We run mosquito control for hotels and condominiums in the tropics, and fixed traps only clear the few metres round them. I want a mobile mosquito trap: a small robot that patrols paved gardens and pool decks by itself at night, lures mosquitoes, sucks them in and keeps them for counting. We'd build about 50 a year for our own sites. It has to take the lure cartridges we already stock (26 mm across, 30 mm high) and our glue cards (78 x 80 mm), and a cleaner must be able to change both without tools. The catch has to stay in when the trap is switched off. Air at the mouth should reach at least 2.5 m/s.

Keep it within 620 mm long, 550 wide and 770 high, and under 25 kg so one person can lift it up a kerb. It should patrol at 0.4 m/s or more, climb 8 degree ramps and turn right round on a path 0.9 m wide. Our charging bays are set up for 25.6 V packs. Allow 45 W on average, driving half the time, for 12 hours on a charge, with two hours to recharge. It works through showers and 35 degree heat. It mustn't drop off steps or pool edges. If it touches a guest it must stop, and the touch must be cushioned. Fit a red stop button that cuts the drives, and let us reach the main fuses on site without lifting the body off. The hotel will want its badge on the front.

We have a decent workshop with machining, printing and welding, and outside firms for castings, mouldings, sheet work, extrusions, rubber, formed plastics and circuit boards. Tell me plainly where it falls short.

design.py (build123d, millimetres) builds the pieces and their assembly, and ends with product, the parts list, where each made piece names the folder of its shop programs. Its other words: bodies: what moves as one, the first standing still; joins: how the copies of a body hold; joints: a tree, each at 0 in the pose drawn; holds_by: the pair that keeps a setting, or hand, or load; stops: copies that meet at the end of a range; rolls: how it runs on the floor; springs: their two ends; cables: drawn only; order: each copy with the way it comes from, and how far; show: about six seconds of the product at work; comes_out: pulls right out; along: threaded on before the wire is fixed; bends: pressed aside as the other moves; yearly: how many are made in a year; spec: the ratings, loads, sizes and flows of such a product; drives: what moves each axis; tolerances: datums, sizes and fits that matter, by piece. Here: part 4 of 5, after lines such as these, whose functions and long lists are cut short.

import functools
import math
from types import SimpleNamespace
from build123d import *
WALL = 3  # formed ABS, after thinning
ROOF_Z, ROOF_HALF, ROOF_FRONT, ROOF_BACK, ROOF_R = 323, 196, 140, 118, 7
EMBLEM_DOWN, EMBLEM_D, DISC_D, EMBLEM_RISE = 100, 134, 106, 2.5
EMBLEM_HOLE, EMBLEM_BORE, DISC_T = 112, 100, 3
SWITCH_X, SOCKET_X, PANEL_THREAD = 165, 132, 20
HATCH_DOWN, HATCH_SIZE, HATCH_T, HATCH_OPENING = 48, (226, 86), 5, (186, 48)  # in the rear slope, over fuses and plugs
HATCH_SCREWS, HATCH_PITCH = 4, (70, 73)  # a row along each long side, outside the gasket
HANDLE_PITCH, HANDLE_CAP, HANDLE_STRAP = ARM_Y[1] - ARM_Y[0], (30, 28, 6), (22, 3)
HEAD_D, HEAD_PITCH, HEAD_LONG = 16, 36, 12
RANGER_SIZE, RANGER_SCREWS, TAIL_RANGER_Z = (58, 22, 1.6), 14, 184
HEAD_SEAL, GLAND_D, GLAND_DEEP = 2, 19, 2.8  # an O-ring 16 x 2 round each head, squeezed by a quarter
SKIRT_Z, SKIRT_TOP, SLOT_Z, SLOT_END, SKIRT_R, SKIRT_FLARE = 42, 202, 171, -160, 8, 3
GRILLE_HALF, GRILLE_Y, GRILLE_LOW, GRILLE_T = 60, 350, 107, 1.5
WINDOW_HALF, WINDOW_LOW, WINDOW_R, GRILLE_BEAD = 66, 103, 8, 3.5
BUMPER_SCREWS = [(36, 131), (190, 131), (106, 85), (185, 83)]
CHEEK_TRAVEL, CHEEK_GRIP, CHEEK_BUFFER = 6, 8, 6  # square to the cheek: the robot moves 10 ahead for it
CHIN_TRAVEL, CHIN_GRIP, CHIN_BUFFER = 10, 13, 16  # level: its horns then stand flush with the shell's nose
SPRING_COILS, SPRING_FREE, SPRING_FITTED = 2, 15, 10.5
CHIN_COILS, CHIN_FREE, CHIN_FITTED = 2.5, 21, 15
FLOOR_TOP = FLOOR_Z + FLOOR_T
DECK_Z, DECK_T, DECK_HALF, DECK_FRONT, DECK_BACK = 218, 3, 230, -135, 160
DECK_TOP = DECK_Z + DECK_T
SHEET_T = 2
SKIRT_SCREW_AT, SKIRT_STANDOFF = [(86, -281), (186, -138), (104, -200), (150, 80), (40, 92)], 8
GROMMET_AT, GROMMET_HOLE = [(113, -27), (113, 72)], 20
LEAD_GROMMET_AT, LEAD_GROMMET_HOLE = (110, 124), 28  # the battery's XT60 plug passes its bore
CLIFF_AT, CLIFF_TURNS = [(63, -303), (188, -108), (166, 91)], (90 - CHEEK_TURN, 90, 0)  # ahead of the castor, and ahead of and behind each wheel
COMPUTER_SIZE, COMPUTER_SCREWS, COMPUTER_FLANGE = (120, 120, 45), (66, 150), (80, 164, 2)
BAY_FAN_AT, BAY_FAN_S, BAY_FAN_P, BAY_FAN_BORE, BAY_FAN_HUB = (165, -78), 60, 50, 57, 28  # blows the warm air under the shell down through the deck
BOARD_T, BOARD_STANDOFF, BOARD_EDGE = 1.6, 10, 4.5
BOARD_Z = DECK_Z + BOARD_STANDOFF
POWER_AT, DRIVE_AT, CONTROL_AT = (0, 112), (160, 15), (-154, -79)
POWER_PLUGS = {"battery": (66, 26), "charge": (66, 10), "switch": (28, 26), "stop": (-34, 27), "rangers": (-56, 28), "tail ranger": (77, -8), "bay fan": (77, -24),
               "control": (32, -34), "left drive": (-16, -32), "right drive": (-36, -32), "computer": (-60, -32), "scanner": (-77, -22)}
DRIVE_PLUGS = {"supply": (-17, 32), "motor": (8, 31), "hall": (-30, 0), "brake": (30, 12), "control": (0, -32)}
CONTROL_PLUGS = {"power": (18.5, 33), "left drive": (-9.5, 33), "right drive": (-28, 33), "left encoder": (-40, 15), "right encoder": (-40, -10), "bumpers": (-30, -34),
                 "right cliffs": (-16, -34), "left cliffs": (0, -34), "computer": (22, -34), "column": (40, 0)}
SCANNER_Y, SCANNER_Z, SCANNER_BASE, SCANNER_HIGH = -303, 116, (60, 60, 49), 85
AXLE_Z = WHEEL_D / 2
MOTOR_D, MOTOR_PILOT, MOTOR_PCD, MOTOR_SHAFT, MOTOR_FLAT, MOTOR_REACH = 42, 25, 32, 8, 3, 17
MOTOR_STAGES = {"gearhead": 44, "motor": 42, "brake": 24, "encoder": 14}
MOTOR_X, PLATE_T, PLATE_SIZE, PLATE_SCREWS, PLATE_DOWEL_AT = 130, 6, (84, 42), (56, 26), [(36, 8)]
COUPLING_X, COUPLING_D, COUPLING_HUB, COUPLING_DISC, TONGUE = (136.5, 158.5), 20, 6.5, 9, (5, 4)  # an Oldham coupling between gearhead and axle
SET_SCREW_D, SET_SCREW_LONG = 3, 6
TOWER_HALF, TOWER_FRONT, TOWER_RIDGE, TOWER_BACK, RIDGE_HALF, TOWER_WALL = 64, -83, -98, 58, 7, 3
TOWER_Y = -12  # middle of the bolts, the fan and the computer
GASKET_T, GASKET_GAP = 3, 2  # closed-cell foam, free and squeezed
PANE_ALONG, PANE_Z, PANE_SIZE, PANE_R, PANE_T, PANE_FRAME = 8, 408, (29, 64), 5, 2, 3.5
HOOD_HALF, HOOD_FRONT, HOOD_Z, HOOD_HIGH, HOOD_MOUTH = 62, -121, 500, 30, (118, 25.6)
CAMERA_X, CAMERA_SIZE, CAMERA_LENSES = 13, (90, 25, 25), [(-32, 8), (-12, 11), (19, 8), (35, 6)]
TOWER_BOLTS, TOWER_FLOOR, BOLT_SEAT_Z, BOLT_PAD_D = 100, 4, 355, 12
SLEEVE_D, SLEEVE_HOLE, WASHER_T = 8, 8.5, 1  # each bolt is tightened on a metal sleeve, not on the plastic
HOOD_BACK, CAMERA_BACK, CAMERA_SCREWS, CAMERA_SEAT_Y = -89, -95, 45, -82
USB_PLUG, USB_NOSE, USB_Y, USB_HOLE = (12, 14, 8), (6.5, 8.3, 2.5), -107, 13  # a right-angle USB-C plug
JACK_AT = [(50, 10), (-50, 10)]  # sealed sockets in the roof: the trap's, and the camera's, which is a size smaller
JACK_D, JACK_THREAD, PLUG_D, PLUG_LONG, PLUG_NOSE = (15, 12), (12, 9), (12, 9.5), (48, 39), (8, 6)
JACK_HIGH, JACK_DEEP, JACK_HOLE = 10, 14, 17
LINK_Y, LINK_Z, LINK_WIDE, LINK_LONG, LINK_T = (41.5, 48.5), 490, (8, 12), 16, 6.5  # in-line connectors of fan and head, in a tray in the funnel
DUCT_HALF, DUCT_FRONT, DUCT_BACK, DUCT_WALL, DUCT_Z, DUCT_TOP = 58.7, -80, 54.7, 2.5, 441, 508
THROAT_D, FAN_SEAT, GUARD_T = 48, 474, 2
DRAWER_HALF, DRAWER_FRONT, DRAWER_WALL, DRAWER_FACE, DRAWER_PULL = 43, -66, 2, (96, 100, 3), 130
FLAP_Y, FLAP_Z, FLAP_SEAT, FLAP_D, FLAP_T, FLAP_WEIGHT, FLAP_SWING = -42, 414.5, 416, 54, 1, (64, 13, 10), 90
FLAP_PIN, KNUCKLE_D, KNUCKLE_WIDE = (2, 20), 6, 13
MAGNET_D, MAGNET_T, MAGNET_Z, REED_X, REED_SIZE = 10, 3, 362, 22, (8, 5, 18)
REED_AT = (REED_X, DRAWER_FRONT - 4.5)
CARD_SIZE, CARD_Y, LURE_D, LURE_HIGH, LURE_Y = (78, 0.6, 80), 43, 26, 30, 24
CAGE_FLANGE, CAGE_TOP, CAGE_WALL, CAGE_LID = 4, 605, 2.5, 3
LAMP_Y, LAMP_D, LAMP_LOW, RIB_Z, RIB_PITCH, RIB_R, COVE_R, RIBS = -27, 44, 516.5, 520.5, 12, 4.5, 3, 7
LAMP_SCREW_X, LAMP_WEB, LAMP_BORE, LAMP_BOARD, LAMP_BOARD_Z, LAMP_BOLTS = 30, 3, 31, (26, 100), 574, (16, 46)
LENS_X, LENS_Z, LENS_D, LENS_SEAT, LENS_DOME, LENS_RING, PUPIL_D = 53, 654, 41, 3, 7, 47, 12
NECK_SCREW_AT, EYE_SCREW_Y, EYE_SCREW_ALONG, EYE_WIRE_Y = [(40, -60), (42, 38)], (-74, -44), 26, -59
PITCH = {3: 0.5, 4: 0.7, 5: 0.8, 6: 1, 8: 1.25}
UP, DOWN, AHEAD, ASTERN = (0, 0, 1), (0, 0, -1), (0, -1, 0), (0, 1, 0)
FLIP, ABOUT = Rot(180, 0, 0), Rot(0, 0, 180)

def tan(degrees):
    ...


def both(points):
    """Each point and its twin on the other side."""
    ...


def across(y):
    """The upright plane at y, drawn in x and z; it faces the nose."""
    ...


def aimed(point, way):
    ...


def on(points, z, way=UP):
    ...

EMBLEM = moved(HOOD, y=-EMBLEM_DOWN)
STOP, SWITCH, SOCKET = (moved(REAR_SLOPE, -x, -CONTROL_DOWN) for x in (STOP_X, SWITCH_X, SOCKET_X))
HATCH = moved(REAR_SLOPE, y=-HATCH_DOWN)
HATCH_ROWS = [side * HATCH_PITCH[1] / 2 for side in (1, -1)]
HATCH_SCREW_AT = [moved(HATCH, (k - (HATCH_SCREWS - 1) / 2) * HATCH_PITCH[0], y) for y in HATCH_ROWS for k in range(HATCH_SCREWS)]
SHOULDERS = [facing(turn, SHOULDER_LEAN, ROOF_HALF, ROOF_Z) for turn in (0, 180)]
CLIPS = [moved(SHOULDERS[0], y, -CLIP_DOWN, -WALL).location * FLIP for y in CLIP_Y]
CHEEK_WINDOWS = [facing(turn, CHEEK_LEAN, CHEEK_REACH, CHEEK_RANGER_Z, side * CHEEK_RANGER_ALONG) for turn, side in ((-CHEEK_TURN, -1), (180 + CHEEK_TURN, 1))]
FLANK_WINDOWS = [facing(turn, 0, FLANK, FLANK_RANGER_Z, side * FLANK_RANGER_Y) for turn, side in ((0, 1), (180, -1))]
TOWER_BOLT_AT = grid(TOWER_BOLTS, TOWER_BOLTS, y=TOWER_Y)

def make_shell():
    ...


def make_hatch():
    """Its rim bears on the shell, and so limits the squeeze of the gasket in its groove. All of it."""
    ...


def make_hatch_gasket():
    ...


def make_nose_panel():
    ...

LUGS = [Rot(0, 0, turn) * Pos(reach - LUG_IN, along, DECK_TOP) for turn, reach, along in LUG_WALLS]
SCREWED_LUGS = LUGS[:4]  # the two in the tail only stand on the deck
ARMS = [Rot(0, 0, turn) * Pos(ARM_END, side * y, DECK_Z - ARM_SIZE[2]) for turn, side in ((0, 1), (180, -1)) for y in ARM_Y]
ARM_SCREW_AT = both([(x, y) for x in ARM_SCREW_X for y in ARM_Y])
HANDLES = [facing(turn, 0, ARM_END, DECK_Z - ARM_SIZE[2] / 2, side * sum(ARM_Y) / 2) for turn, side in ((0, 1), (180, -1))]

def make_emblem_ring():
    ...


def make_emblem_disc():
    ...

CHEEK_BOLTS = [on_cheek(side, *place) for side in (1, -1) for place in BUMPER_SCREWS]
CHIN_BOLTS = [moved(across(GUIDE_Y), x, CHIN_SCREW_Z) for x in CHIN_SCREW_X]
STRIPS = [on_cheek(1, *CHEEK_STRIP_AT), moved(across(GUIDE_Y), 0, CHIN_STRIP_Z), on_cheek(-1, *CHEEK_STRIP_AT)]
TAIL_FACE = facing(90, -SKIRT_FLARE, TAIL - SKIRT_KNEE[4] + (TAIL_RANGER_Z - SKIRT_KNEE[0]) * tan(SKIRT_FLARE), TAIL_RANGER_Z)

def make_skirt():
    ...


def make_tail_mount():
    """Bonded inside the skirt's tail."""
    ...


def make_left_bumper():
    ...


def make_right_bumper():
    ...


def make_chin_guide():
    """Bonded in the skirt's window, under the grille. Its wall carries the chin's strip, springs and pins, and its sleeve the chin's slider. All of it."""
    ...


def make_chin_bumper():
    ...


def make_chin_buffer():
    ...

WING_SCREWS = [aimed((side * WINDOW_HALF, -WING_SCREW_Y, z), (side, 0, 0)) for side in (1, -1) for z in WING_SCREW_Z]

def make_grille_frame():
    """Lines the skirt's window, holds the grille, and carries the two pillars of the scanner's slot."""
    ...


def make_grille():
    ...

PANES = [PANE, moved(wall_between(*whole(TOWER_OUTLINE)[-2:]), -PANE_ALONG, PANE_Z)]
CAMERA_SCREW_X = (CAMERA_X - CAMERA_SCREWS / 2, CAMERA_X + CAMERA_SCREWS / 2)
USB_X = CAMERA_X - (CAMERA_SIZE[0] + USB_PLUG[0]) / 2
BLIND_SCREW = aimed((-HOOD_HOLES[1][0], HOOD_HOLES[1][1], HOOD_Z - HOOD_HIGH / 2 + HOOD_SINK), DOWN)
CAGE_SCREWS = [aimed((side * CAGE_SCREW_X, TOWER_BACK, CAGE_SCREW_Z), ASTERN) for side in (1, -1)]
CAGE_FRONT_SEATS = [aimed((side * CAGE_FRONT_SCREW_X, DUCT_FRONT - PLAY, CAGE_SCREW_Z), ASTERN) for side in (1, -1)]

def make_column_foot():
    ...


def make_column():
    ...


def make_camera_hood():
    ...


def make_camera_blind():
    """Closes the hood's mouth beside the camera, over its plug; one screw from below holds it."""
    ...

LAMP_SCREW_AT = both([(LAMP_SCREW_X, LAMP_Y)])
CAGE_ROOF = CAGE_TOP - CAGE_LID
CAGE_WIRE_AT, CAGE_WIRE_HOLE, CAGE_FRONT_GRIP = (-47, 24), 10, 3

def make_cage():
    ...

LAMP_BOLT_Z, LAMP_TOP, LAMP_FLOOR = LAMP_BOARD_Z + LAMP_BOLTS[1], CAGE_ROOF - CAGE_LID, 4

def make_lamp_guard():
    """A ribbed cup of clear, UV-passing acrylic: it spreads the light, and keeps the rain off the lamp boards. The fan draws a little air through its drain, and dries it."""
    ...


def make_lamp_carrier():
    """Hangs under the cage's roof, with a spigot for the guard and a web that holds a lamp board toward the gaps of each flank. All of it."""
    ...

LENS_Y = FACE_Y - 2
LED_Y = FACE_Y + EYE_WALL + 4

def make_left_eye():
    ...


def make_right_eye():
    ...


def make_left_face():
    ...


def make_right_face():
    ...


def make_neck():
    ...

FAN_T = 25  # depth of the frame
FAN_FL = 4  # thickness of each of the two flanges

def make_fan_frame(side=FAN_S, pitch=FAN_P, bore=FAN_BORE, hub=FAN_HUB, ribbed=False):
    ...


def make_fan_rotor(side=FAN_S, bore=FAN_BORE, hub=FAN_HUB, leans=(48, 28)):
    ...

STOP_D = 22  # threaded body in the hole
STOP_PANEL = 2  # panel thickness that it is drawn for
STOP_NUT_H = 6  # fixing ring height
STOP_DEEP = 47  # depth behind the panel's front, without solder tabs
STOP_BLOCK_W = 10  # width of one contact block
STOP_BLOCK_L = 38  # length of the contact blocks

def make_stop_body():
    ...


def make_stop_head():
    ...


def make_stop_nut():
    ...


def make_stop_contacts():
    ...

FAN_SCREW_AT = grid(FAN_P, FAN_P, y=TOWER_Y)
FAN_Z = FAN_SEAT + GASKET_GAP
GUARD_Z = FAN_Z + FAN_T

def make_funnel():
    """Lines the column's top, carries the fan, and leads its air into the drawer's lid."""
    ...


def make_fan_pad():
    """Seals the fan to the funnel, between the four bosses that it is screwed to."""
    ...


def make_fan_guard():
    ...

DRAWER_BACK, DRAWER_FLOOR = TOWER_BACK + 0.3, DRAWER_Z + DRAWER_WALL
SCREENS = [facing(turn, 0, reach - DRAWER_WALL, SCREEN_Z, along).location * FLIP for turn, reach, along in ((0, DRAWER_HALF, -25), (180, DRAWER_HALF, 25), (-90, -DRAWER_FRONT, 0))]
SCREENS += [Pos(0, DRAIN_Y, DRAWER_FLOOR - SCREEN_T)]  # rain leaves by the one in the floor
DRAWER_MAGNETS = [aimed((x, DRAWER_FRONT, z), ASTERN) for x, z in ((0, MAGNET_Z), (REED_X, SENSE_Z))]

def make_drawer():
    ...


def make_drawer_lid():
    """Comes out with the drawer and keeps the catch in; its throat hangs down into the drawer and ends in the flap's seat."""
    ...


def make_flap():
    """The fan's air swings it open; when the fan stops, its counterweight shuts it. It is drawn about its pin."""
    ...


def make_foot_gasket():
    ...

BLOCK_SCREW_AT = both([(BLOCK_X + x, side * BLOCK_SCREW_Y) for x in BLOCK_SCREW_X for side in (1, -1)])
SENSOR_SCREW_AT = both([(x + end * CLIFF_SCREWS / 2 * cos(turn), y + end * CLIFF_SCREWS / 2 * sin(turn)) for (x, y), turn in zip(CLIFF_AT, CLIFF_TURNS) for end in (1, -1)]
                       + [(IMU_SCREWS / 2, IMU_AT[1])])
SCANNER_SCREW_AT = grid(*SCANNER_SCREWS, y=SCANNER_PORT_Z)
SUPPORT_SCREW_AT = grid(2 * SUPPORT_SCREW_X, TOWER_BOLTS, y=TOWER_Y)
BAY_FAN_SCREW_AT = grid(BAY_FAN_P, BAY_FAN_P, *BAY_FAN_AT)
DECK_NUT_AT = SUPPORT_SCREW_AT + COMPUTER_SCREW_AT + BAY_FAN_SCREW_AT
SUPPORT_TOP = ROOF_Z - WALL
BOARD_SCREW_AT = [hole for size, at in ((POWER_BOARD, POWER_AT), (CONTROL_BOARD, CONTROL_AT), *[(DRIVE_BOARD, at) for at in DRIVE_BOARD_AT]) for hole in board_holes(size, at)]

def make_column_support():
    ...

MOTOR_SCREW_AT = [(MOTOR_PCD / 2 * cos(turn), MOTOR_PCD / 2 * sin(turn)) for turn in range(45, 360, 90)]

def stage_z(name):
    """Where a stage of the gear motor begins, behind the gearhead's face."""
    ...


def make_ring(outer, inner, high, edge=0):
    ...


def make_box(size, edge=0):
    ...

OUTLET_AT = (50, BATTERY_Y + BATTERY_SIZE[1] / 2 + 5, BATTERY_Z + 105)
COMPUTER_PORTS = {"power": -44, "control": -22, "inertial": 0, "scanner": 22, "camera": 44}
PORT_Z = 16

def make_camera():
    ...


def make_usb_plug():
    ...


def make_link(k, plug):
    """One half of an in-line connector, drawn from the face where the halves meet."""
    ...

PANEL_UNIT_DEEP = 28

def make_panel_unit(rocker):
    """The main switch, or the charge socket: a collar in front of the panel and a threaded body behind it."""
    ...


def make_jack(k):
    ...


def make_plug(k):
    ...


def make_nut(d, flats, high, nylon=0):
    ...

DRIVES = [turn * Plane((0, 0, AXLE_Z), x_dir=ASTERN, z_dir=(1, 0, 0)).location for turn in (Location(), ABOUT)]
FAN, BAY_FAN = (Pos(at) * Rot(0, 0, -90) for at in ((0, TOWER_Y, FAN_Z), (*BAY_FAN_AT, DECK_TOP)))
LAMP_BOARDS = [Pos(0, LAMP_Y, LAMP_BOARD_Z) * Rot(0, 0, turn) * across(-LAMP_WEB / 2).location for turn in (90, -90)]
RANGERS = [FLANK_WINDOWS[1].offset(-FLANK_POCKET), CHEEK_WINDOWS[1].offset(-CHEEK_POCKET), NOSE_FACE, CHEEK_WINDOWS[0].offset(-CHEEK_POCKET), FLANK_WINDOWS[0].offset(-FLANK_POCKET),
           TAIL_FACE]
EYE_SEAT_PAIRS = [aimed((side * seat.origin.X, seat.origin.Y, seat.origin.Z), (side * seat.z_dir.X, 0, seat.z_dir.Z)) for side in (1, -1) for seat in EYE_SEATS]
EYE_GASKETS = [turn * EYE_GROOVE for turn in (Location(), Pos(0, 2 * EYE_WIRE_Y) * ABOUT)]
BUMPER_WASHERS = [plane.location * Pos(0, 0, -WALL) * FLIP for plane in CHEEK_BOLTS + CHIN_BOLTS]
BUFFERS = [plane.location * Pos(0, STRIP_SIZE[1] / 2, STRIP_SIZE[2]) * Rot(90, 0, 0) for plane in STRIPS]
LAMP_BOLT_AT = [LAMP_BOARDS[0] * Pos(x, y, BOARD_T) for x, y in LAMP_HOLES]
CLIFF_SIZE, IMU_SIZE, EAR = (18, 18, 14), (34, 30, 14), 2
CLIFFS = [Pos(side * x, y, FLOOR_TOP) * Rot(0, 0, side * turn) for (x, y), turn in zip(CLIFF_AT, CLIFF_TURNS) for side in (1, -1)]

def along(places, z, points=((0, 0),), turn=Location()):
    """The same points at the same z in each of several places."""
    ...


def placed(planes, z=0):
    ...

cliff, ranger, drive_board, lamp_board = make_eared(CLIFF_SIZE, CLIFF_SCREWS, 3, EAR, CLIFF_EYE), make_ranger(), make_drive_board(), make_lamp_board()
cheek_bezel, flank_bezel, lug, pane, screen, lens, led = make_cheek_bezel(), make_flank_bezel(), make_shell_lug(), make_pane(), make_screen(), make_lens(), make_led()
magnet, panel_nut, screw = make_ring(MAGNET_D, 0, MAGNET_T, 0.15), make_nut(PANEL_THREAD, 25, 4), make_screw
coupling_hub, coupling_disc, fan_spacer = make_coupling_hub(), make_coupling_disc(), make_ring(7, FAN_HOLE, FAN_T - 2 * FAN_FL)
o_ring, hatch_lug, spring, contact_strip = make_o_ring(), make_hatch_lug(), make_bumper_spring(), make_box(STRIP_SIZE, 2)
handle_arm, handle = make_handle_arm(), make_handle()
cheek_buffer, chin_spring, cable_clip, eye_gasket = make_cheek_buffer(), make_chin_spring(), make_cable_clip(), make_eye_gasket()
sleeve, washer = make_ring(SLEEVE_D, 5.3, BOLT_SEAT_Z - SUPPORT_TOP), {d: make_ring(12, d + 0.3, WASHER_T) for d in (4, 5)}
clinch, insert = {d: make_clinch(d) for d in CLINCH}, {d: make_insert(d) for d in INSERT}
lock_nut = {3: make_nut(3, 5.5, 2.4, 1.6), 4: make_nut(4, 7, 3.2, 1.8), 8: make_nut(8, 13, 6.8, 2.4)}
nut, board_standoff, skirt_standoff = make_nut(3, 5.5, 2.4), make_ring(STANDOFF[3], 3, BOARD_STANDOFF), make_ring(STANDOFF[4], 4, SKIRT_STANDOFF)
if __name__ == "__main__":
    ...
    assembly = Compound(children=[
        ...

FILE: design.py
        *[at * screw("ISO7380 M4x35") for at in on(BAY_FAN_SCREW_AT, DECK_TOP + FAN_T + GUARD_T)],  # Bay fan screw
        Location() * make_column_support(),  # Column support-1
        *[at * clinch[5] for at in on(TOWER_BOLT_AT, SUPPORT_TOP - SHEET_T, DOWN)],  # Support nut
        Pos(*JACK_AT[0], SUPPORT_TOP) * make_jack(0),  # Roof socket-1
        Pos(*JACK_AT[1], SUPPORT_TOP) * make_jack(1),  # Camera socket-1
        aimed((*JACK_AT[0], SUPPORT_TOP - SHEET_T), DOWN) * make_nut(JACK_THREAD[0], 16, 3),  # Socket nut-1
        aimed((*JACK_AT[1], SUPPORT_TOP - SHEET_T), DOWN) * make_nut(JACK_THREAD[1], 12, 3),  # Camera socket nut-1
        *[at * screw("ISO7380 M4x8") for at in on(SUPPORT_SCREW_AT, DECK_TOP + SHEET_T)],  # Support screw
        Location() * make_shell(),  # Shell-1
        *[at * lug for at in LUGS],  # Shell lug
        *[at * FLIP * insert[4] for at in SCREWED_LUGS],  # Lug insert
        *[at * FLIP * screw("ISO7380 M4x10") for at in along(SCREWED_LUGS, -DECK_T)],  # Shell screw
        *[at * handle for at in placed(HANDLES)],  # Handle
        *[at * screw("ISO7380 M5x16") for at in along(placed(HANDLES), HANDLE_CAP[2], both([(HANDLE_PITCH / 2, 0)]))],  # Handle screw
        *[at * cheek_bezel for at in placed(CHEEK_WINDOWS)],  # Cheek bezel
        *[at * flank_bezel for at in placed(FLANK_WINDOWS)],  # Flank bezel
        Location() * make_nose_panel(),  # Nose panel-1
        TAIL_FACE.location * make_tail_mount(),  # Tail mount-1
        *[at * ranger for at in placed(RANGERS)],  # Ranger
        *[at * o_ring for at in along(placed(RANGERS), GLAND_DEEP / 2 - HEAD_LONG, both([(HEAD_PITCH / 2, 0)]))],  # Ranger seal
        *[at * screw("TAPPING 2.9x9.5") for at in along(placed(RANGERS), -HEAD_LONG - RANGER_SIZE[2], [(0, RANGER_SCREWS / 2), (0, -RANGER_SCREWS / 2)], FLIP)],  # Ranger screw
        EMBLEM.location * make_emblem_ring(),  # Emblem ring-1
        EMBLEM.location * Pos(0, 0, EMBLEM_RISE - DISC_T) * make_emblem_disc(),  # Emblem disc-1
        STOP.location * make_stop_body(),  # Stop body-1
        STOP.location * make_stop_head(),  # Stop head-1
        STOP.location * Pos(0, 0, STOP_PANEL - WALL) * make_stop_nut(),  # Stop nut-1
        STOP.location * make_stop_contacts(),  # Stop contacts-1
        SWITCH.location * make_panel_unit(rocker=True),  # Main switch-1
        SOCKET.location * make_panel_unit(rocker=False),  # Charge socket-1
        *[at * FLIP * panel_nut for at in placed([SWITCH, SOCKET], -WALL)],  # Panel nut
        *[at * hatch_lug for at in along(placed([HATCH]), -WALL, [(0, y) for y in HATCH_ROWS])],  # Hatch lug
        *[at * insert[4] for at in placed(HATCH_SCREW_AT, -WALL)],  # Hatch insert
        HATCH.location * make_hatch(),  # Hatch-1
        HATCH.location * make_hatch_gasket(),  # Hatch gasket-1
        *[at * screw("ISO7380 M4x16") for at in placed(HATCH_SCREW_AT, HATCH_T)],  # Hatch screw
        *[at * cable_clip for at in CLIPS],  # Cable clip
        Location() * make_skirt(),  # Skirt-1
        *[at * screw("ISO7380 M4x10") for at in on(both(SKIRT_SCREW_AT), SKIRT_Z, DOWN)],  # Skirt screw
        Location() * make_left_bumper(),  # Left bumper-1
        Location() * make_right_bumper(),  # Right bumper-1
        Location() * make_chin_bumper(),  # Chin bumper-1
        Location() * make_chin_guide(),  # Chin guide-1
        *[at * contact_strip for at in placed(STRIPS)],  # Contact strip
        *[at * cheek_buffer for at in BUFFERS[::2]],  # Cheek buffer
        BUFFERS[1] * make_chin_buffer(),  # Chin buffer-1
        *[at * spring for at in placed(CHEEK_BOLTS)],  # Bumper spring
        *[at * chin_spring for at in placed(CHIN_BOLTS)],  # Chin spring
        *[at * screw("ISO7380 M4x20") for at in placed(CHEEK_BOLTS, CHEEK_GRIP)],  # Bumper screw
        *[at * screw("ISO7380 M4x25") for at in placed(CHIN_BOLTS, CHIN_GRIP)],  # Chin screw
        *[at * washer[4] for at in BUMPER_WASHERS],  # Bumper washer
        *[at * lock_nut[4] for at in along(BUMPER_WASHERS, WASHER_T)],  # Bumper nut
        Location() * make_grille_frame(),  # Grille frame-1
        Location() * make_grille(),  # Grille-1
        *[at * FLIP * clinch[3] for at in along(WING_SCREWS, GRILLE_HALF - GRILLE_T - WINDOW_HALF)],  # Grille nut
        *[at * screw("ISO7380 M3x10") for at in WING_SCREWS],  # Grille screw
        Pos(0, 0, ROOF_Z) * make_foot_gasket(),  # Foot gasket-1
        Location() * make_column_foot(),  # Column foot-1
        Location() * make_column(),  # Column-1
        *[at * sleeve for at in on(TOWER_BOLT_AT, SUPPORT_TOP)],  # Column sleeve
        *[at * washer[5] for at in on(TOWER_BOLT_AT, BOLT_SEAT_Z)],  # Column washer
        *[at * screw("ISO7380 M5x45") for at in on(TOWER_BOLT_AT, BOLT_SEAT_Z + WASHER_T)],  # Column bolt
        Pos(*JACK_AT[0], SUPPORT_TOP + JACK_HIGH) * make_plug(0),  # Column plug-1
        Pos(*JACK_AT[1], SUPPORT_TOP + JACK_HIGH) * make_plug(1),  # Camera plug-1
        *[at * insert[3] for at in CAGE_FRONT_SEATS],  # Column insert
        *[at * pane for at in placed(PANES, 1 - PANE_T)],  # Pane
        Location() * make_camera_hood(),  # Camera hood-1
        Location() * make_camera_blind(),  # Camera blind-1
        BLIND_SCREW * screw("TAPPING 2.9x9.5"),  # Blind screw-1
        across(CAMERA_BACK).location * Pos(CAMERA_X, HOOD_Z) * make_camera(),  # Depth camera-1
        Pos(USB_X, USB_Y, HOOD_Z) * make_usb_plug(),  # USB plug-1
        *[aimed((x, CAMERA_SEAT_Y, HOOD_Z), ASTERN) * screw("ISO7380 M3x16") for x in CAMERA_SCREW_X],  # Camera screw
        aimed((0, DRAWER_FRONT, MAGNET_Z), AHEAD) * magnet,  # Catch magnet-1
        Pos(*REED_AT, MAGNET_Z - REED_SIZE[2] / 2) * make_box(REED_SIZE),  # Reed switch-1
        Location() * make_funnel(),  # Funnel-1
        *[at * insert[4] for at in on(FAN_SCREW_AT, FAN_Z)],  # Fan insert
        Pos(0, TOWER_Y, FAN_SEAT) * make_fan_pad(),  # Fan pad-1
        FAN * make_fan_frame(),  # Fan frame-1
        FAN * make_fan_rotor(),  # Fan rotor-1
        *[at * fan_spacer for at in on(FAN_SCREW_AT, FAN_Z + FAN_FL)],  # Fan spacer
        Pos(0, TOWER_Y, GUARD_Z) * make_fan_guard(),  # Fan guard-1
        *[at * screw("ISO7380 M4x35") for at in on(FAN_SCREW_AT, GUARD_Z + GUARD_T)],  # Fan screw
        Pos(0, LINK_Y[0], LINK_Z) * make_link(0, plug=False),  # Fan lead socket-1
        Pos(0, LINK_Y[0], LINK_Z) * make_link(0, plug=True),  # Fan lead plug-1
        Pos(0, LINK_Y[1], LINK_Z) * make_link(1, plug=False),  # Head lead socket-1
        Pos(0, LINK_Y[1], LINK_Z) * make_link(1, plug=True),  # Head lead plug-1
        Location() * make_drawer(),  # Drawer-1
        *[at * screen for at in SCREENS],  # Screen
        *[at * magnet for at in DRAWER_MAGNETS],  # Drawer magnet
        Pos(0, CARD_Y, DRAWER_FLOOR) * make_box(CARD_SIZE),  # Glue card-1
        Pos(0, LURE_Y, DRAWER_FLOOR) * make_ring(LURE_D, 0, LURE_HIGH, 1),  # Scent lure-1
        Location() * make_drawer_lid(),  # Drawer lid-1
        Pos(0, FLAP_Y, FLAP_Z) * make_flap(),  # Flap-1
        aimed((-FLAP_PIN[1] / 2, FLAP_Y, FLAP_Z), (1, 0, 0)) * make_ring(FLAP_PIN[0], 0, FLAP_PIN[1], 0.2),  # Flap pin-1
        Location() * make_cage(),  # Cage-1
        *[at * FLIP * nut for at in along(CAGE_SCREWS, DUCT_BACK - TOWER_BACK - 3)],  # Cage nut
        *[at * screw("ISO7380 M3x10") for at in CAGE_SCREWS],  # Cage screw
        *[at * screw("ISO7380 M3x8") for at in along(CAGE_FRONT_SEATS, CAGE_FRONT_GRIP)],  # Front cage screw
        Pos(0, LAMP_Y, 0) * make_lamp_guard(),  # Lamp guard-1
        Pos(0, LAMP_Y, 0) * make_lamp_carrier(),  # Lamp carrier-1
        *[at * lamp_board for at in LAMP_BOARDS],  # Lamp board
        *[at * screw("ISO7380 M3x12") for at in LAMP_BOLT_AT],  # Lamp bolt
        *[at * FLIP * lock_nut[3] for at in along(LAMP_BOLT_AT, -LAMP_WEB - 2 * BOARD_T)],  # Lamp nut
        *[at * screw("ISO7380 M3x12") for at in on(LAMP_SCREW_AT, LAMP_TOP, DOWN)],  # Guard screw
        *[at * lock_nut[3] for at in on(LAMP_SCREW_AT, CAGE_TOP)],  # Guard nut
        Location() * make_neck(),  # Neck-1
        *[at * insert[3] for at in on(both(NECK_SCREW_AT), CAGE_TOP, DOWN)],  # Neck insert
        *[at * screw("ISO7380 M3x8") for at in on(both(NECK_SCREW_AT), CAGE_ROOF, DOWN)],  # Neck screw
        *[at * eye_gasket for at in EYE_GASKETS],  # Eye gasket
        Location() * make_left_eye(),  # Left eye-1
        Location() * make_right_eye(),  # Right eye-1
        *[at * insert[3] for at in EYE_SEAT_PAIRS],  # Eye insert
        *[at * screw("ISO7380 M3x10") for at in along(EYE_SEAT_PAIRS, GASKET_GAP + TOWER_WALL)],  # Eye screw
        Location() * make_left_face(),  # Left face-1
        Location() * make_right_face(),  # Right face-1
        *[aimed(at, AHEAD) * lens for at in both([(LENS_X, LENS_Y, LENS_Z)])],  # Lens
        *[aimed(at, AHEAD) * led for at in both([(LENS_X, LED_Y + 1, LENS_Z)])],  # Eye diode
    ])


# ---------------------------------------------------------------- Pieces

GREY, BLACK, PALE = "#6c7074 paint", "#1a1a1c paint", "#d8d6d0 paint"
BAR, SHEET = "aluminium 6061-T6", "aluminium 5052-H32"
STAINLESS = {"material": "stainless steel 304", "finish": "stainless steel"}


def thread(d, start, end, male=False, pitch=None):
    return {"male": male, "d": d, "pitch": pitch or PITCH[d], "from": list(start), "to": list(end)}


def tapped_at(d, points, z0, z1):
    return [thread(d, (x, y, z0), (x, y, z1)) for x, y in points]


def unit(name, material, finish, grams, **more):
    return {"bought": name, "material": material, "finish": finish, "grams": grams, **more}


MADE = [
    (["Shell"], "ABS", GREY), (["Skirt"], "ABS", BLACK),
    (["Cheek bezel", "Flank bezel", "Nose panel", "Column foot", "Column", "Camera hood", "Hatch"], "PA12", GREY),
    (["Left bumper", "Right bumper", "Chin bumper", "Grille frame", "Camera blind", "Drawer", "Neck", "Left eye", "Right eye"], "PA12", BLACK),
    (["Left face", "Right face"], "PA12", PALE), (["Shell lug", "Hatch lug", "Tail mount", "Chin guide", "Funnel", "Drawer lid", "Flap"], "PA12", "black plastic"),
    (["Cage"], "resin", "#c88a00 clear"), (["Lamp guard"], "acrylic", "clear"), (["Lamp carrier"], "PA12", "white plastic"),
    (["Lens"], "acrylic", "#b8600e plastic"), (["Pane"], "acrylic", "#8a8580 plastic"), (["Emblem disc"], "acrylic", "#c6c9cd plastic"),  # all translucent
    (["Floor plate", "Deck", "Castor bridge", "Scanner bracket", "Battery tray", "Column support", "Fan guard", "Bay fan guard"], SHEET, "aluminium"),
    (["Shelf", "Slot ceiling"], SHEET, BLACK), (["Grille"], SHEET, GREY), (["Screen"], "stainless steel 304", "stainless steel"),
    (["Bearing block", "Motor plate", "Handle arm", "Bearing spacer", "Hub", "Hub cap", "Deck post", "Shelf post", "Emblem ring"], BAR, "aluminium"),
    (["Axle"], "stainless steel 303", "stainless steel"), (["Bumper spring", "Chin spring"], "stainless steel 304", "stainless steel"), (["Skid"], "acetal (POM)", "black plastic"),
    (["Fan pad", "Foot gasket", "Hatch gasket", "Eye gasket", "Battery pad", "Cheek buffer", "Chin buffer"], "foam", "black foam"),
    (["Power board", "Drive board", "Control board"], "FR4", "green plastic"), (["Lamp board"], "FR4", "white plastic"),
]
STANDARD = {
    "ISO7380 M3x6": ["Sensor screw", "Board screw"], "ISO7380 M3x8": ["Scanner screw", "Neck screw", "Front cage screw"], "ISO7380 M3x10": ["Grille screw", "Cage screw", "Eye screw"],
    "ISO7380 M3x12": ["Lamp bolt", "Guard screw"], "ISO7380 M3x16": ["Camera screw"], "ISO7380 M4x8": ["Shelf screw", "Ceiling screw", "Computer screw", "Support screw", "Tray screw"],
    "ISO7380 M4x10": ["Shell screw", "Skirt screw"], "ISO7380 M4x16": ["Plate screw", "Wheel screw", "Hatch screw"], "ISO7380 M4x20": ["Bumper screw"], "ISO7380 M4x25": ["Chin screw"],
    "ISO7380 M4x35": ["Fan screw", "Bay fan screw"], "ISO7380 M5x10": ["Bridge screw"], "ISO7380 M5x12": ["Axle screw", "Arm screw"], "ISO7380 M5x16": ["Floor screw", "Skid screw", "Post screw", "Handle screw"],
    "ISO7380 M5x45": ["Column bolt"], "ISO7380 M8x16": ["Front castor bolt"], "ISO7380 M8x20": ["Rear castor bolt"], "ISO10642 M4x12": ["Motor screw"],
    "TAPPING 2.9x9.5": ["Ranger screw", "Blind screw"], "ISO2338 4x12": ["Plate dowel", "Block dowel"], "ISO2338 2x20": ["Flap pin"], "ORING 16x2": ["Ranger seal"],
    "ISO10511 M3": ["Lamp nut", "Guard nut"], "ISO10511 M4": ["Bumper nut"], "ISO7040 M8": ["Castor nut"], "ISO4032 M3": ["Cage nut"],
    "CLINCH M3": ["Grille nut"], "CLINCH M4": ["Bracket nut", "Shelf nut", "Tray nut", "Deck nut"], "CLINCH M5": ["Bridge nut", "Support nut"],
    "STANDOFF M3x10": ["Board standoff"], "STANDOFF M4x8": ["Skirt standoff"], "INSERT M3x6": ["Neck insert", "Eye insert", "Column insert"], "INSERT M4x8": ["Lug insert", "Hatch insert", "Fan insert"],
    "BEARING 6001": ["Bearing outer ring", "Bearing inner ring"], "MAGNET 10x3": ["Catch magnet", "Drawer magnet"], "LED 5": ["Eye diode"],
}
GEAR_MOTOR = "brushless planetary gear motor 42 mm, 24 V 30 W, 45:1, 64 rpm, 2.5 N m, with Hall sensors, spring brake and encoder"
WHEEL = "drive wheel 150 x 36, rubber on nylon, 24 bore, four holes on 38"
CASTOR_UNIT = "swivel castor, top plate 77 x 67, 75 x 25 polyurethane, 75 kg"
FAN_UNIT = "axial fan 92 x 92 x 25, 12 V, 87 m3/h, IP55, with a brushless motor in its hub"
BAY_FAN_UNIT = "axial fan 60 x 60 x 25, 12 V 1 W, 30 m3/h, IP55, ribbed frame, with a brushless motor in its hub"
STOP_UNIT = "emergency stop button 22 mm, 40 mm head, twist release, 2 NC"
SCANNER_UNIT = "planar laser scanner, 270 degrees, 10 m, 12 V 4 W, USB"
PANEL_THREADS = [thread(PANEL_THREAD, (0, 0, -16), (0, 0, -0.5), male=True, pitch=1)]

PIECES = {name: {"folder": name.lower().replace(" ", "_"), "material": material, "finish": finish} for names, material, finish in MADE for name in names}
PIECES |= {name: {"bought": size, **(STAINLESS if size.startswith(("ISO", "TAPPING")) else {})} for size, names in STANDARD.items() for name in names}
PIECES |= {
    "Set screw": {"bought": f"ISO4026 M{SET_SCREW_D}x{SET_SCREW_LONG}", "finish": "zinc steel"},  # hardened, class 45H
    "Gearhead": unit(GEAR_MOTOR, "steel", "steel", 320, threads=tapped_at(4, MOTOR_SCREW_AT, 0, -8)),
    "Motor": unit(GEAR_MOTOR, "steel", "black paint", 280),
    "Brake": unit(GEAR_MOTOR, "steel", "zinc steel", 140),
    "Encoder": unit(GEAR_MOTOR, "PA6", "black plastic", 25),
    "Motor shaft": unit(GEAR_MOTOR, "steel", "steel", 11),
    "Coupling hub": unit("Oldham coupling hub 20 mm, D bore 8 x 7, 7 N m", "stainless steel 303", "stainless steel", 15,
                         threads=[thread(SET_SCREW_D, (COUPLING_D / 2, 0, COUPLING_HUB / 2), (MOTOR_FLAT, 0, COUPLING_HUB / 2))]),
    "Coupling disc": unit("Oldham coupling disc 20 mm, through bore, 7 N m, takes 0.4 mm of offset", "phosphor bronze", "brass", 15),
    "Rim": unit(WHEEL, "PA6", "black plastic", 130),
    "Tyre": unit(WHEEL, "rubber", "black rubber", 230),
    "Bore circlip": unit("bore circlip DIN 472 28 x 1.2, groove 29.4 x 1.3", "spring steel", "blackened steel", 1.8, flexible=True),
    "Shaft circlip": unit("shaft circlip DIN 471 12 x 1, groove 11.5 x 1.1", "spring steel", "blackened steel", 0.5, flexible=True),
    "Shaft seal": unit("rotary shaft seal 15 x 24 x 7, type AS, nbr", "rubber NBR", "black rubber", 4.3),
    "Key": unit("parallel key DIN6885 A 4 x 4 x 16, steel C45", "steel C45", "steel", 1.9),
    "Castor plate": unit(CASTOR_UNIT, "zinc steel", "zinc steel", 153),
    "Castor fork": unit(CASTOR_UNIT, "zinc steel", "zinc steel", 194),
    "Castor wheel": unit(CASTOR_UNIT, "rubber", "grey", 87),
    "Fan frame": unit(FAN_UNIT, "pbt, glass-filled", "black plastic", 49.9),
    "Fan rotor": unit(FAN_UNIT, "pbt, glass-filled, on a steel ring magnet", "dark grey plastic", 34.4),
    "Bay fan frame": unit(BAY_FAN_UNIT, "pbt, glass-filled", "black plastic", 32),
    "Bay fan rotor": unit(BAY_FAN_UNIT, "pbt, glass-filled, on a steel ring magnet", "dark grey plastic", 23),
    "Column sleeve": unit("aluminium spacer for M5, 8 x 5.3 x 35", "aluminium", "aluminium", 2.7),
    "Column washer": unit("washer for M5, 5.3 x 12 x 1", "stainless steel 304", "stainless steel", 0.7),
    "Bumper washer": unit("large washer ISO 7093 for M4, 4.3 x 12 x 1", "stainless steel 304", "stainless steel", 0.8),
    "Contact strip": unit("safety contact strip 110 x 10 x 5, sealed, normally open, closes at 0.8 mm and 5 N, with a lead at each end", "rubber EPDM", "black rubber", 5.5),
    "Cable clip": unit("self-adhesive cable clip 12 x 12, for a 3 mm cable", "PA6", "white plastic", 0.4),
    "Fan spacer": unit("nylon spacer for M4, 7 x 4.3 x 17", "PA6", "white plastic", 0.5),
    "Stop body": unit(STOP_UNIT, "pa6", "black plastic", 14, threads=[thread(STOP_D, (0, 0, -13), (0, 0, -0.5), male=True, pitch=1.5)]),
    "Stop head": unit(STOP_UNIT, "pa6", "red plastic", 14),
    "Stop nut": unit(STOP_UNIT, "pa6", "grey plastic", 4, threads=[thread(STOP_D, (0, 0, -STOP_PANEL), (0, 0, -STOP_PANEL - STOP_NUT_H), pitch=1.5)]),
    "Stop contacts": unit(STOP_UNIT, "pa6", "grey plastic", 28),
    "Main switch": unit("round rocker switch, M20 x 1 body, on-off, 25 A 32 V DC, IP65", "PA6", "black plastic", 14, threads=PANEL_THREADS),
    "Charge socket": unit("charge socket with cap, two poles of 20 A and a pilot pin, M20 x 1 body, IP67", "PA6", "black plastic", 22, threads=PANEL_THREADS),
    "Panel nut": unit("panel nut M20 x 1, nylon", "PA6", "black plastic", 1, threads=[thread(PANEL_THREAD, (0, 0, 0), (0, 0, 4), pitch=1)]),
    "Battery": unit("LiFePO4 battery 25.6 V 24 Ah, with protection board and thermistor, in a sealed IP65 case, with an XT60 lead", "ABS", "#27496d plastic", 5500),  # its bay is open at grille and wheel arches
    "Battery strap": unit("webbing strap 25 x 600 with cam buckle", "fabric", "black cloth", 40),
    "Computer": unit("fanless navigation computer with wireless network, 12 V 15 W, with mounting flanges", "aluminium", "dark grey paint", 650),
    "Scanner base": unit(SCANNER_UNIT, "aluminium", "#d9cfb4 paint", 190,
                         threads=[thread(3, (x, SCANNER_BASE[1] / 2, z - SCANNER_Z), (x, SCANNER_BASE[1] / 2 - 7, z - SCANNER_Z)) for x, z in SCANNER_SCREW_AT]),
    "Scanner hood": unit(SCANNER_UNIT, "PC", "black plastic", 60),
    "Depth camera": unit("stereo depth camera 90 x 25 x 25, USB, 5 V 2 W", "aluminium", "black plastic", 72, threads=tapped_at(3, both([(CAMERA_SCREWS / 2, 0)]), 0, 4)),
    "Ranger": unit("ultrasonic ranger with two sealed heads, RS485, 5 V 0.1 W", "FR4", "black plastic", 18),
    "Cliff sensor": unit("infrared distance sensor, 5 V 0.1 W", "ABS", "black plastic", 8),
    "Inertial unit": unit("nine-axis inertial unit, USB, 5 V 0.3 W", "aluminium", "#b03a2e paint", 25),
    "Reed switch": unit("reed switch in a case, normally open, 0.5 A", "ABS", "white plastic", 2),
    "Glue card": unit("insect glue card 78 x 80, waterproof, with a dry margin of 15 along its top", "card", "#e8d23a paint", 3),
    "Scent lure": unit("octenol lure cartridge 26 x 30", "PP", "white plastic", 12),
    "Handle": unit("flat strap handle, rubber over stainless spring steel, screws 160 apart, ends sliding in caps, 50 kg", "rubber", "black rubber", 70),
    "Deck grommet": unit("rubber grommet for a 20 mm hole, 20 x 15, 3 mm panel", "rubber", "black rubber", 2),
    "Battery grommet": unit("rubber grommet for a 28 mm hole, 28 x 23, 3 mm panel", "rubber", "black rubber", 3),
    "Roof socket": unit("keyed push-pull panel socket, 8 poles, 2 A, M12 x 1 body, IP68", "brass", "chrome", 12,
                        threads=[thread(JACK_THREAD[0], (0, 0, -JACK_DEEP), (0, 0, -0.5), male=True, pitch=1)]),
    "Socket nut": unit("panel nut M12 x 1, brass", "brass", "chrome", 2.7, threads=[thread(JACK_THREAD[0], (0, 0, 0), (0, 0, 3), pitch=1)]),
    "Column plug": unit("keyed push-pull cable plug, 8 poles, 2 A, with cable clamp and boot, IP68", "brass", "chrome", 20),
    "Camera socket": unit("keyed push-pull panel socket for USB, 9 poles, M9 x 0.5 body, IP68", "brass", "chrome", 8,
                          threads=[thread(JACK_THREAD[1], (0, 0, -JACK_DEEP), (0, 0, -0.5), male=True, pitch=0.5)]),
    "Camera socket nut": unit("panel nut M9 x 0.5, brass", "brass", "chrome", 1.5, threads=[thread(JACK_THREAD[1], (0, 0, 0), (0, 0, 3), pitch=0.5)]),
    "Camera plug": unit("keyed push-pull cable plug for USB, 9 poles, with cable clamp and boot, IP68", "brass", "chrome", 11),
    "USB plug": unit("right-angle USB-C cable plug", "PVC", "black plastic", 3),
    **{f"{name} lead {half}": unit(f"sealed in-line {half}, keyed, {poles} poles, 3 A", "PBT", "white plastic", 1) for name, poles in (("Fan", 2), ("Head", 4)) for half in ("socket", "plug")},
}
PIECES["Eye diode"]["finish"] = "#e08a10 clear"


def copies(name, count, first=1):
    return [f"{name}-{k}" for k in range(first, first + count)]


def share(k, **counts):
    """The copies that belong to drive k, or to the k-th of like groups: so many of each piece."""
    return [copy for name, count in counts.items() for copy in copies(name.replace("_", " "), count, count * (k - 1) + 1)]


def joined(how, host, *guests):
    return [[guest, host, how] for guest in guests]


def wheel_body(k):
    return share(k, Axle=1, Motor_shaft=1, Coupling_hub=2, Coupling_disc=1, Set_screw=2, Bearing_inner_ring=2, Bearing_spacer=1, Shaft_circlip=1,
                 Key=1, Hub=1, Rim=1, Tyre=1, Hub_cap=1, Wheel_screw=4, Axle_screw=1)


def drive_joins(k):
    return [*joined("press", f"Bearing block-{k}", *share(k, Plate_dowel=2, Block_dowel=2, Shaft_seal=1)),
            *joined("press", f"Axle-{k}", *share(k, Bearing_inner_ring=2)),
            *[[screw, hub, "glue"] for screw, hub in zip(share(k, Set_screw=2), share(k, Coupling_hub=2))],  # thread locker, which a key undoes
            [f"Axle screw-{k}", f"Axle-{k}", "glue"], *joined("glue", f"Hub-{k}", *share(k, Wheel_screw=4))]

def cheek_set(k):
    count = len(BUMPER_SCREWS)
    return SimpleNamespace(guides=CHEEK_BOLTS[(k - 1) * count:k * count], travel=CHEEK_TRAVEL, fitted=SPRING_FITTED, base="Skirt-1", strip=f"Contact strip-{2 * k - 1}", buffer=f"Cheek buffer-{k}",
                           springs=share(k, Bumper_spring=count), screws=share(k, Bumper_screw=count), washers=share(k, Bumper_washer=count), nuts=share(k, Bumper_nut=count))


def chin_set():
    count, first = len(CHIN_BOLTS), len(CHEEK_BOLTS) + 1
    return SimpleNamespace(guides=CHIN_BOLTS, travel=CHIN_TRAVEL, fitted=CHIN_FITTED, base="Chin guide-1", strip="Contact strip-2", buffer="Chin buffer-1",
                           springs=copies("Chin spring", count), screws=copies("Chin screw", count), washers=copies("Bumper washer", count, first), nuts=copies("Bumper nut", count, first))


BUMPERS = {"Left": cheek_set(1), "Right": cheek_set(2), "Chin": chin_set()}  # what belongs to each bumper


# ---------------------------------------------------------------- Order of assembly

def put(names, way=None, travel=60, **more):
    step = {"put": [names] if isinstance(names, str) else names, **more}
    return step | {"from": [round(part, 6) for part in way], "travel": travel} if way is not None else step


def group(name, steps, way, travel=60):
    return [{"group": name, "steps": steps}, put("@" + name, way, travel)]


def one_by_one(name, places, travel=30, first=1):
    """Each copy comes in along the z of its own place."""
    return [put(f"{name}-{k}", Plane(place).z_dir, travel) for k, place in enumerate(places, first)]


def drive_steps(k):
    """The bearings are pressed on the axle by their inner rings, and then slide into the block."""
    out = Plane(DRIVES[k - 1]).z_dir
    inboard, outboard = zip(share(k, Bearing_outer_ring=2), share(k, Bearing_inner_ring=2))
    hubs, set_screws = share(k, Coupling_hub=2), share(k, Set_screw=2)
    motor = [put(share(k, Gearhead=1, Motor=1, Brake=1, Encoder=1, Motor_shaft=1)), put(f"Motor plate-{k}", out), put(share(k, Motor_screw=4), out),
             put(hubs[0], out), put(set_screws[0], Plane(DRIVES[k - 1]).x_dir), put(f"Coupling disc-{k}", out)]
    axle = [put(f"Axle-{k}"), put(list(outboard), -out), put(f"Bearing spacer-{k}", -out), put(list(inboard), -out), put(f"Shaft circlip-{k}", -out)]
    steps = [put(f"Bearing block-{k}"), put(share(k, Plate_dowel=2), -out), put(share(k, Block_dowel=2), DOWN),
             *group(f"axle {k}", axle, -out, 100), put(f"Bore circlip-{k}", -out), put(hubs[1], -out), put(set_screws[1], DOWN),
             put(f"Shaft seal-{k}", out), put(f"Key-{k}", DOWN), *group(f"motor {k}", motor, -out), put(share(k, Plate_screw=4), -out, 150)]
    return group(f"drive {k}", steps, UP)


def wheel_steps(k):
    out = Plane(DRIVES[k - 1]).z_dir
    return [put(names, out) for names in (f"Hub-{k}", share(k, Rim=1, Tyre=1), f"Hub cap-{k}", share(k, Wheel_screw=4), f"Axle screw-{k}")]


def ranger_steps(k, host):
    back = -RANGERS[k - 1].z_dir
    return group(f"ranger {k}", [put(host), put(share(k, Ranger_seal=2), back), put(f"Ranger-{k}", back), put(share(k, Ranger_screw=2), back)], back)


def bumper_steps(side):
    bumper = BUMPERS[side]
    out = bumper.guides[0].z_dir
    return [put(bumper.strip, out), put(bumper.buffer, out), *group(f"{side} bumper", [put(f"{side} bumper-1"), put(bumper.springs, -out)], out, 80),
            put(bumper.screws, out), put(bumper.washers, -out), put(bumper.nuts, -out)]


def eye_steps(k, side):
    under = Plane(EYE_SEAT_PAIRS[2 * k - 1]).z_dir
    face = [put(f"{side} face-1"), put(f"Lens-{k}", AHEAD), put(f"Eye diode-{k}", ASTERN)]
    eye = [put(f"{side} eye-1"), put(share(k, Eye_insert=2), under), *group(f"face {k}", face, AHEAD)]
    return [put(f"Eye gasket-{k}", -under), *group(f"eye {k}", eye, UP), put(share(k, Eye_screw=2), under)]


BRIDGE_STEPS = [
    put("Castor bridge-1"), put(copies("Bridge nut", 4), UP), put(["Castor plate-1", "Castor fork-1", "Castor wheel-1"], DOWN),
    put(copies("Front castor bolt", 2), DOWN, 120), put(copies("Castor nut", 2), UP),
    *group("scanner", [put("Scanner bracket-1"), put(copies("Bracket nut", 2), DOWN, 20), put(["Scanner base-1", "Scanner hood-1"], AHEAD), put(copies("Scanner screw", 4), ASTERN)], UP),
    *[put(f"Rear castor bolt-{k}", path=[[0, 0, -24], [side * 25, 0, 0], [0, 0, -90]]) for k, side in ((1, 1), (2, -1))], put(copies("Castor nut", 2, 3), UP, 100)]
SUPPORT_STEPS = [put("Column support-1"), put(copies("Support nut", 4), DOWN, 110), put(["Roof socket-1", "Camera socket-1"], UP),
                 put(["Socket nut-1", "Camera socket nut-1"], DOWN, 110)]
DECK_STEPS = [
    put("Deck-1"), put(copies("Deck nut", len(DECK_NUT_AT)), DOWN), put(copies("Board standoff", len(BOARD_SCREW_AT)), DOWN), put([*copies("Deck grommet", 4), "Battery grommet-1"], UP),
    put(copies("Handle arm", len(ARMS)), DOWN), put(copies("Arm screw", len(ARM_SCREW_AT)), UP),
    put(["Power board-1", "Control board-1", *copies("Drive board", 2)], UP), put(copies("Board screw", len(BOARD_SCREW_AT)), UP),
    put(["Bay fan frame-1", "Bay fan rotor-1"], UP), put("Bay fan guard-1", UP), put(copies("Bay fan screw", 4), UP),
    *group("support", SUPPORT_STEPS, UP, 110), put(copies("Support screw", 4), UP, 110),
    put("Computer-1", AHEAD, 220), put(copies("Computer screw", 4), UP, 110)]
RANGER_HOSTS = ["Flank bezel-2", "Cheek bezel-2", "Nose panel-1", "Cheek bezel-1", "Flank bezel-1"]
SHELL_STEPS = [
    put("Shell-1"), put("Emblem ring-1", EMBLEM.z_dir), put("Emblem disc-1", EMBLEM.z_dir),
    *[step for k, host in enumerate(RANGER_HOSTS, 1) for step in ranger_steps(k, host)],
    *[step for k in (1, 2) for step in group(f"hatch lug {k}", [put(f"Hatch lug-{k}"), put(share(k, Hatch_insert=HATCH_SCREWS), HATCH.z_dir)], -HATCH.z_dir)],
    put(copies("Cable clip", len(CLIPS)), -SHOULDERS[0].z_dir),
    put(copies("Shell lug", len(LUGS)), DOWN), put(copies("Lug insert", len(SCREWED_LUGS)), DOWN),
    put(["Stop body-1", "Stop head-1"], STOP.z_dir), put("Stop nut-1", -STOP.z_dir), put("Stop contacts-1", -STOP.z_dir),
    put(["Main switch-1", "Charge socket-1"], STOP.z_dir), put(copies("Panel nut", 2), -STOP.z_dir)]
GRILLE_STEPS = [put("Grille frame-1"), *group("grille sheet", [put("Grille-1"), *one_by_one("Grille nut", [at * FLIP for at in WING_SCREWS])], ASTERN), *one_by_one("Grille screw", WING_SCREWS)]
SKIRT_STEPS = [
    put("Skirt-1"), *group("grille", GRILLE_STEPS, UP, 110), *ranger_steps(len(RANGERS), "Tail mount-1"), put("Chin guide-1", AHEAD, 80),
    *[step for side in BUMPERS for step in bumper_steps(side)]]
COLUMN_STEPS = [
    put("Column-1"), *one_by_one("Pane", placed(PANES)), put("Catch magnet-1", ASTERN, 140), put(copies("Column insert", 2), ASTERN, 160), put("Reed switch-1", UP, 180),
    put("Camera hood-1", AHEAD), *group("camera", [put("Depth camera-1"), put("USB plug-1", (-1, 0, 0))], AHEAD), put(copies("Camera screw", 2), ASTERN, 170),
    put("Camera blind-1", AHEAD), put("Blind screw-1", DOWN)]
FUNNEL_STEPS = [
    put("Funnel-1"), put(copies("Fan insert", 4), UP), put("Fan pad-1", UP),
    *group("fan", [put(["Fan frame-1", "Fan rotor-1"]), put(share(1, Fan_spacer=2), AHEAD, 20), put(share(2, Fan_spacer=2), ASTERN, 20)], UP), put("Fan guard-1", UP), put(copies("Fan screw", 4), UP)]
LAMP_STEPS = [put("Lamp carrier-1"), put(copies("Lamp board", 2), UP, 110), put(copies("Lamp bolt", 2), (1, 0, 0)), put(copies("Lamp nut", 2), (-1, 0, 0)), put("Lamp guard-1", DOWN, 100)]
HEAD_STEPS = [  # the lamp boards are plugged on the cage's open roof, before the neck covers them
    put("Cage-1"), put(copies("Cage nut", 2), AHEAD, 20), *group("lamp", LAMP_STEPS, DOWN, 130), put(copies("Guard screw", 2), DOWN, 110), put(copies("Guard nut", 2), UP),
    *group("eyes", [put("Neck-1"), put(copies("Neck insert", 4), DOWN), *eye_steps(1, "Left"), *eye_steps(2, "Right")], UP), put(copies("Neck screw", 4), DOWN, 110)]
DRAWER_STEPS = [
    put("Drawer-1"), put(copies("Drawer magnet", 2), AHEAD), *one_by_one("Screen", SCREENS, 4), put("Glue card-1", UP, 100), put("Scent lure-1", UP, 100),
    *group("lid", [put("Drawer lid-1"), put("Flap-1", DOWN), put("Flap pin-1", (1, 0, 0))], UP)]
LINK_STEPS = [step for name in ("Fan", "Head") for step in group(f"{name} lead", [put(f"{name} lead socket-1"), put(f"{name} lead plug-1", (-1, 0, 0))], UP)]
# The column's two plugs are drawn down through its floor and latched on the open roof; their slack then lies beside the drawer.
# Service: under the hatch lie the three fuses, the battery's plug and the plugs of all the shell's leads. Head and funnel unplug at the column's top;
# four bolts then free the column, four screws the shell, six the deck over the battery, and ten the skirt.
ORDER = [
    put("Floor plate-1"), put(copies("Skirt standoff", 2 * len(SKIRT_SCREW_AT)), UP), *drive_steps(1), *drive_steps(2), put(copies("Floor screw", len(BLOCK_SCREW_AT)), DOWN),
    *wheel_steps(1), *wheel_steps(2), *group("castor", BRIDGE_STEPS, UP, 110), put(copies("Bridge screw", 4), DOWN),
    put(copies("Skid", 2), DOWN), put(copies("Skid screw", 2), UP),
    put([*copies("Cliff sensor", len(CLIFFS)), "Inertial unit-1"], UP), put(copies("Sensor screw", len(SENSOR_SCREW_AT)), UP),
    *group("tray", [put("Battery tray-1"), put(copies("Tray nut", 4), UP), put("Battery pad-1", UP)], UP), put(copies("Tray screw", 4), DOWN),
    put("Battery-1", UP, 160), put(copies("Battery strap", 2), in_place="threaded"),
    put([*copies("Deck post", 6), *copies("Shelf post", 2)], UP), put(copies("Floor screw", 8, len(BLOCK_SCREW_AT) + 1), DOWN),
    *group("shelf", [put("Shelf-1"), put(copies("Shelf nut", 2), ASTERN)], UP), put([*copies("Shelf screw", 2), *copies("Post screw", 2)], UP),
    put("Slot ceiling-1", UP), put(copies("Ceiling screw", 2), AHEAD, 120),
    *group("deck", DECK_STEPS, UP), put(copies("Post screw", 6, 3), UP),
    *group("skirt", SKIRT_STEPS, DOWN, 210), put(copies("Skirt screw", 2 * len(SKIRT_SCREW_AT)), DOWN),
    *group("shell", SHELL_STEPS, UP, 140), put(copies("Shell screw", len(SCREWED_LUGS)), DOWN, 200),
    *[step for k, flank in enumerate(HANDLES, 1) for step in (put(f"Handle-{k}", flank.z_dir), put(share(k, Handle_screw=2), flank.z_dir))],
    *group("hatch", [put("Hatch-1"), put("Hatch gasket-1", -HATCH.z_dir)], HATCH.z_dir), put(copies("Hatch screw", len(HATCH_SCREW_AT)), HATCH.z_dir),
    put("Foot gasket-1", UP), put(["Column plug-1", "Camera plug-1"], UP), put("Column foot-1", UP), put(copies("Column sleeve", 4), UP),
    *group("column", COLUMN_STEPS, UP), put(copies("Column washer", 4), UP, 220), put(copies("Column bolt", 4), UP, 220),
    *group("funnel", FUNNEL_STEPS, UP, 100), *LINK_STEPS, *group("head", HEAD_STEPS, UP), put(copies("Front cage screw", 2), ASTERN, 160), put(copies("Cage screw", 2), ASTERN),
    *group("drawer", DRAWER_STEPS, ASTERN, DRAWER_PULL + 10),
]


# ---------------------------------------------------------------- Cables

BEND = 3.3  # radius of a cable's bends, in diameters
RED = "red plastic"


def cable(d, *points, finish="black rubber"):
    """Straight runs between the points, with a bend at each."""
    points = [Vector(point) for point in points]
    runs = [(b - a).normalized() for a, b in zip(points, points[1:])]
    stations = [(points[0], runs[0])]
    for corner, before, after in zip(points[1:], runs, runs[1:]):
        lead = BEND * d * tan(before.get_angle(after) / 2)
        stations += [(corner - before * lead, before), (corner + after * lead, after)]
    stations.append((points[-1], runs[-1]))
    return {"d": d, "finish": finish, "through": [["chassis", [round(v, 2) for v in at], [round(v, 3) for v in way]] for at, way in stations]}


def twin(d, *points):
    """A red and a black wire side by side."""
    points = [Vector(point) for point in points]
    ends = {0: (points[1] - points[0]).normalized(), len(points) - 1: (points[-1] - points[-2]).normalized()}
    shift = Vector(1, 1, 1) * 0.4 * d
    shifts = [shift - ends[k] * shift.dot(ends[k]) if k in ends else shift for k in range(len(points))]
    return [cable(d, *[point + way * side for point, way in zip(points, shifts)], finish=finish) for side, finish in ((1, RED), (-1, "black plastic"))]


def plug(board, plugs, name, dx=0, dy=0):
    return (board[0] + plugs[name][0] + dx, board[1] + plugs[name][1] + dy, BOARD_Z + BOARD_T)


power, control = functools.partial(plug, POWER_AT, POWER_PLUGS), functools.partial(plug, CONTROL_AT, CONTROL_PLUGS)


def hop(start, z, *via, end):
    """Up or down from start to the height z, along it by the points via, and on to end."""
    return [start, *[(x, y, z) for x, y, *_ in (start, *via, end)], end]


def behind(plane, x, deep, more):
    """A terminal at the back of a unit, and a point further back."""
    return [plane.from_local_coords((x, 0, -depth)) for depth in (deep, deep + more)]


def grommet_way(k, side, dx, dy):
    return (side * (GROMMET_AT[k][0] + dx), GROMMET_AT[k][1] + dy, DECK_Z)


def column_way(k, dx, dy, *heights):
    """Up from the boot of plug k."""
    return [(JACK_AT[k][0] + dx, JACK_AT[k][1] + dy, z) for z in (SUPPORT_TOP + JACK_HIGH + PLUG_LONG[k], *heights)]


def port(name, out):
    """Into one of the computer's sockets, from so far in front of it."""
    return [(COMPUTER_PORTS[name], TOWER_Y - COMPUTER_SIZE[1] / 2 + 2 - y, DECK_TOP + PORT_Z) for y in (out, 0)]


def over_computer(name, z):
    front = port(name, 26)
    return [(*front[0][:2], z), *front]


def socket(side, stage, dy=0):
    return (side * (MOTOR_X + stage_z(stage) - MOTOR_STAGES[stage] / 2), dy, AXLE_Z + MOTOR_D / 2 + 3)


def through_deck(start, high, way, low, end, above=(), below=()):
    return hop(start, high, *above, end=way)[:-1] + hop(way, low, *below, end=end)[1:]


def lead_way(dx, dy):
    return (LEAD_GROMMET_AT[0] + dx, LEAD_GROMMET_AT[1] + dy, DECK_Z)


def supply_cables():
    x, y, z = OUTLET_AT

    def down_to(name, high, dx=0, dy=0):
        return [(*power(name, dx, dy)[:2], high), power(name, dx, dy)]

    def stop_wire(block, end):
        return [STOP.from_local_coords((block * STOP_BLOCK_W / 2, end * (STOP_BLOCK_L / 2 + out), 8 - STOP_DEEP)) for out in (-6, 7)]

    return [
        *twin(3.6, OUTLET_AT, (x, LEAD_GROMMET_AT[1], z), *hop((*LEAD_GROMMET_AT, z), 268, end=power("battery"))),
        *twin(3.6, *behind(SWITCH, 0, PANEL_UNIT_DEEP, 32), (60, 96, 276), *down_to("switch", 268)),
        *twin(3.6, *behind(SOCKET, 0, PANEL_UNIT_DEEP, 18), *down_to("charge", 262)),
        cable(1.2, *behind(SOCKET, 6, PANEL_UNIT_DEEP, 8), (100, 108, 282), *down_to("stop", 282, 3, 1.5)),  # the pilot
        *[cable(1.4, *stop_wire(block, end), (-110, 100 + 3 * block, 268 + 12 * end), *down_to("stop", 262 + 4 * end, 1.5 * block - 1.5, 1.5 * end)) for block in (1, -1) for end in (1, -1)],
        cable(3.5, power("computer"), (*power("computer")[:2], 280), *over_computer("power", 280)),
        cable(5, *hop(power("control"), 268, (0, 66), (-102, 66), end=control("power"))),
        cable(3.5, control("computer"), (*control("computer")[:2], 250), *port("control", 46)),
        *twin(1.2, *hop(power("bay fan", 0, -1.25), 240, (102, 50), end=(102, BAY_FAN_AT[1], DECK_TOP + 8)), (BAY_FAN_AT[0] - BAY_FAN_S / 2, BAY_FAN_AT[1], DECK_TOP + FAN_FL)),
    ]


def drive_cables(side, name, across_deck):
    drive = functools.partial(plug, (side * DRIVE_AT[0], DRIVE_AT[1]), DRIVE_PLUGS)

    def cliff(k, dy=0):
        return (side * CLIFF_AT[k][0], CLIFF_AT[k][1] + dy, FLOOR_TOP + CLIFF_SIZE[2])

    return [
        cable(5, *hop(power(name + " drive"), 254, (side * 95, 96), end=drive("supply"))),
        cable(4, *hop(control(name + " drive"), 286 if across_deck else 250, end=drive("control"))),
        cable(4.5, *through_deck(drive("motor"), 256, grommet_way(1, side, 3, 3), 150, socket(side, "motor", 3))),
        cable(3, *through_deck(drive("hall"), 244, grommet_way(1, side, -3, 3), 140, socket(side, "motor", -4))),
        cable(3, *through_deck(drive("brake"), 264, grommet_way(1, side, 3.5, -3), 160, socket(side, "brake"))),
        cable(3.5, *through_deck(control(name + " encoder"), 274, grommet_way(1, side, -3, -3), 130, socket(side, "encoder"), above=across_deck)),
        cable(3, *through_deck(control(name + " cliffs"), 258, grommet_way(0, side, 3, 3.5), 108, cliff(1), above=[(-120, -128), (95, -128)] * bool(across_deck), below=[(side * 150, -72)])),
        cable(3, *hop(cliff(1, -5), 100, (side * 140, -215), end=cliff(0))),
        cable(3, *hop(cliff(1, 5), 116, (side * 160, -72), (side * 160, 60), end=cliff(2))),
    ]
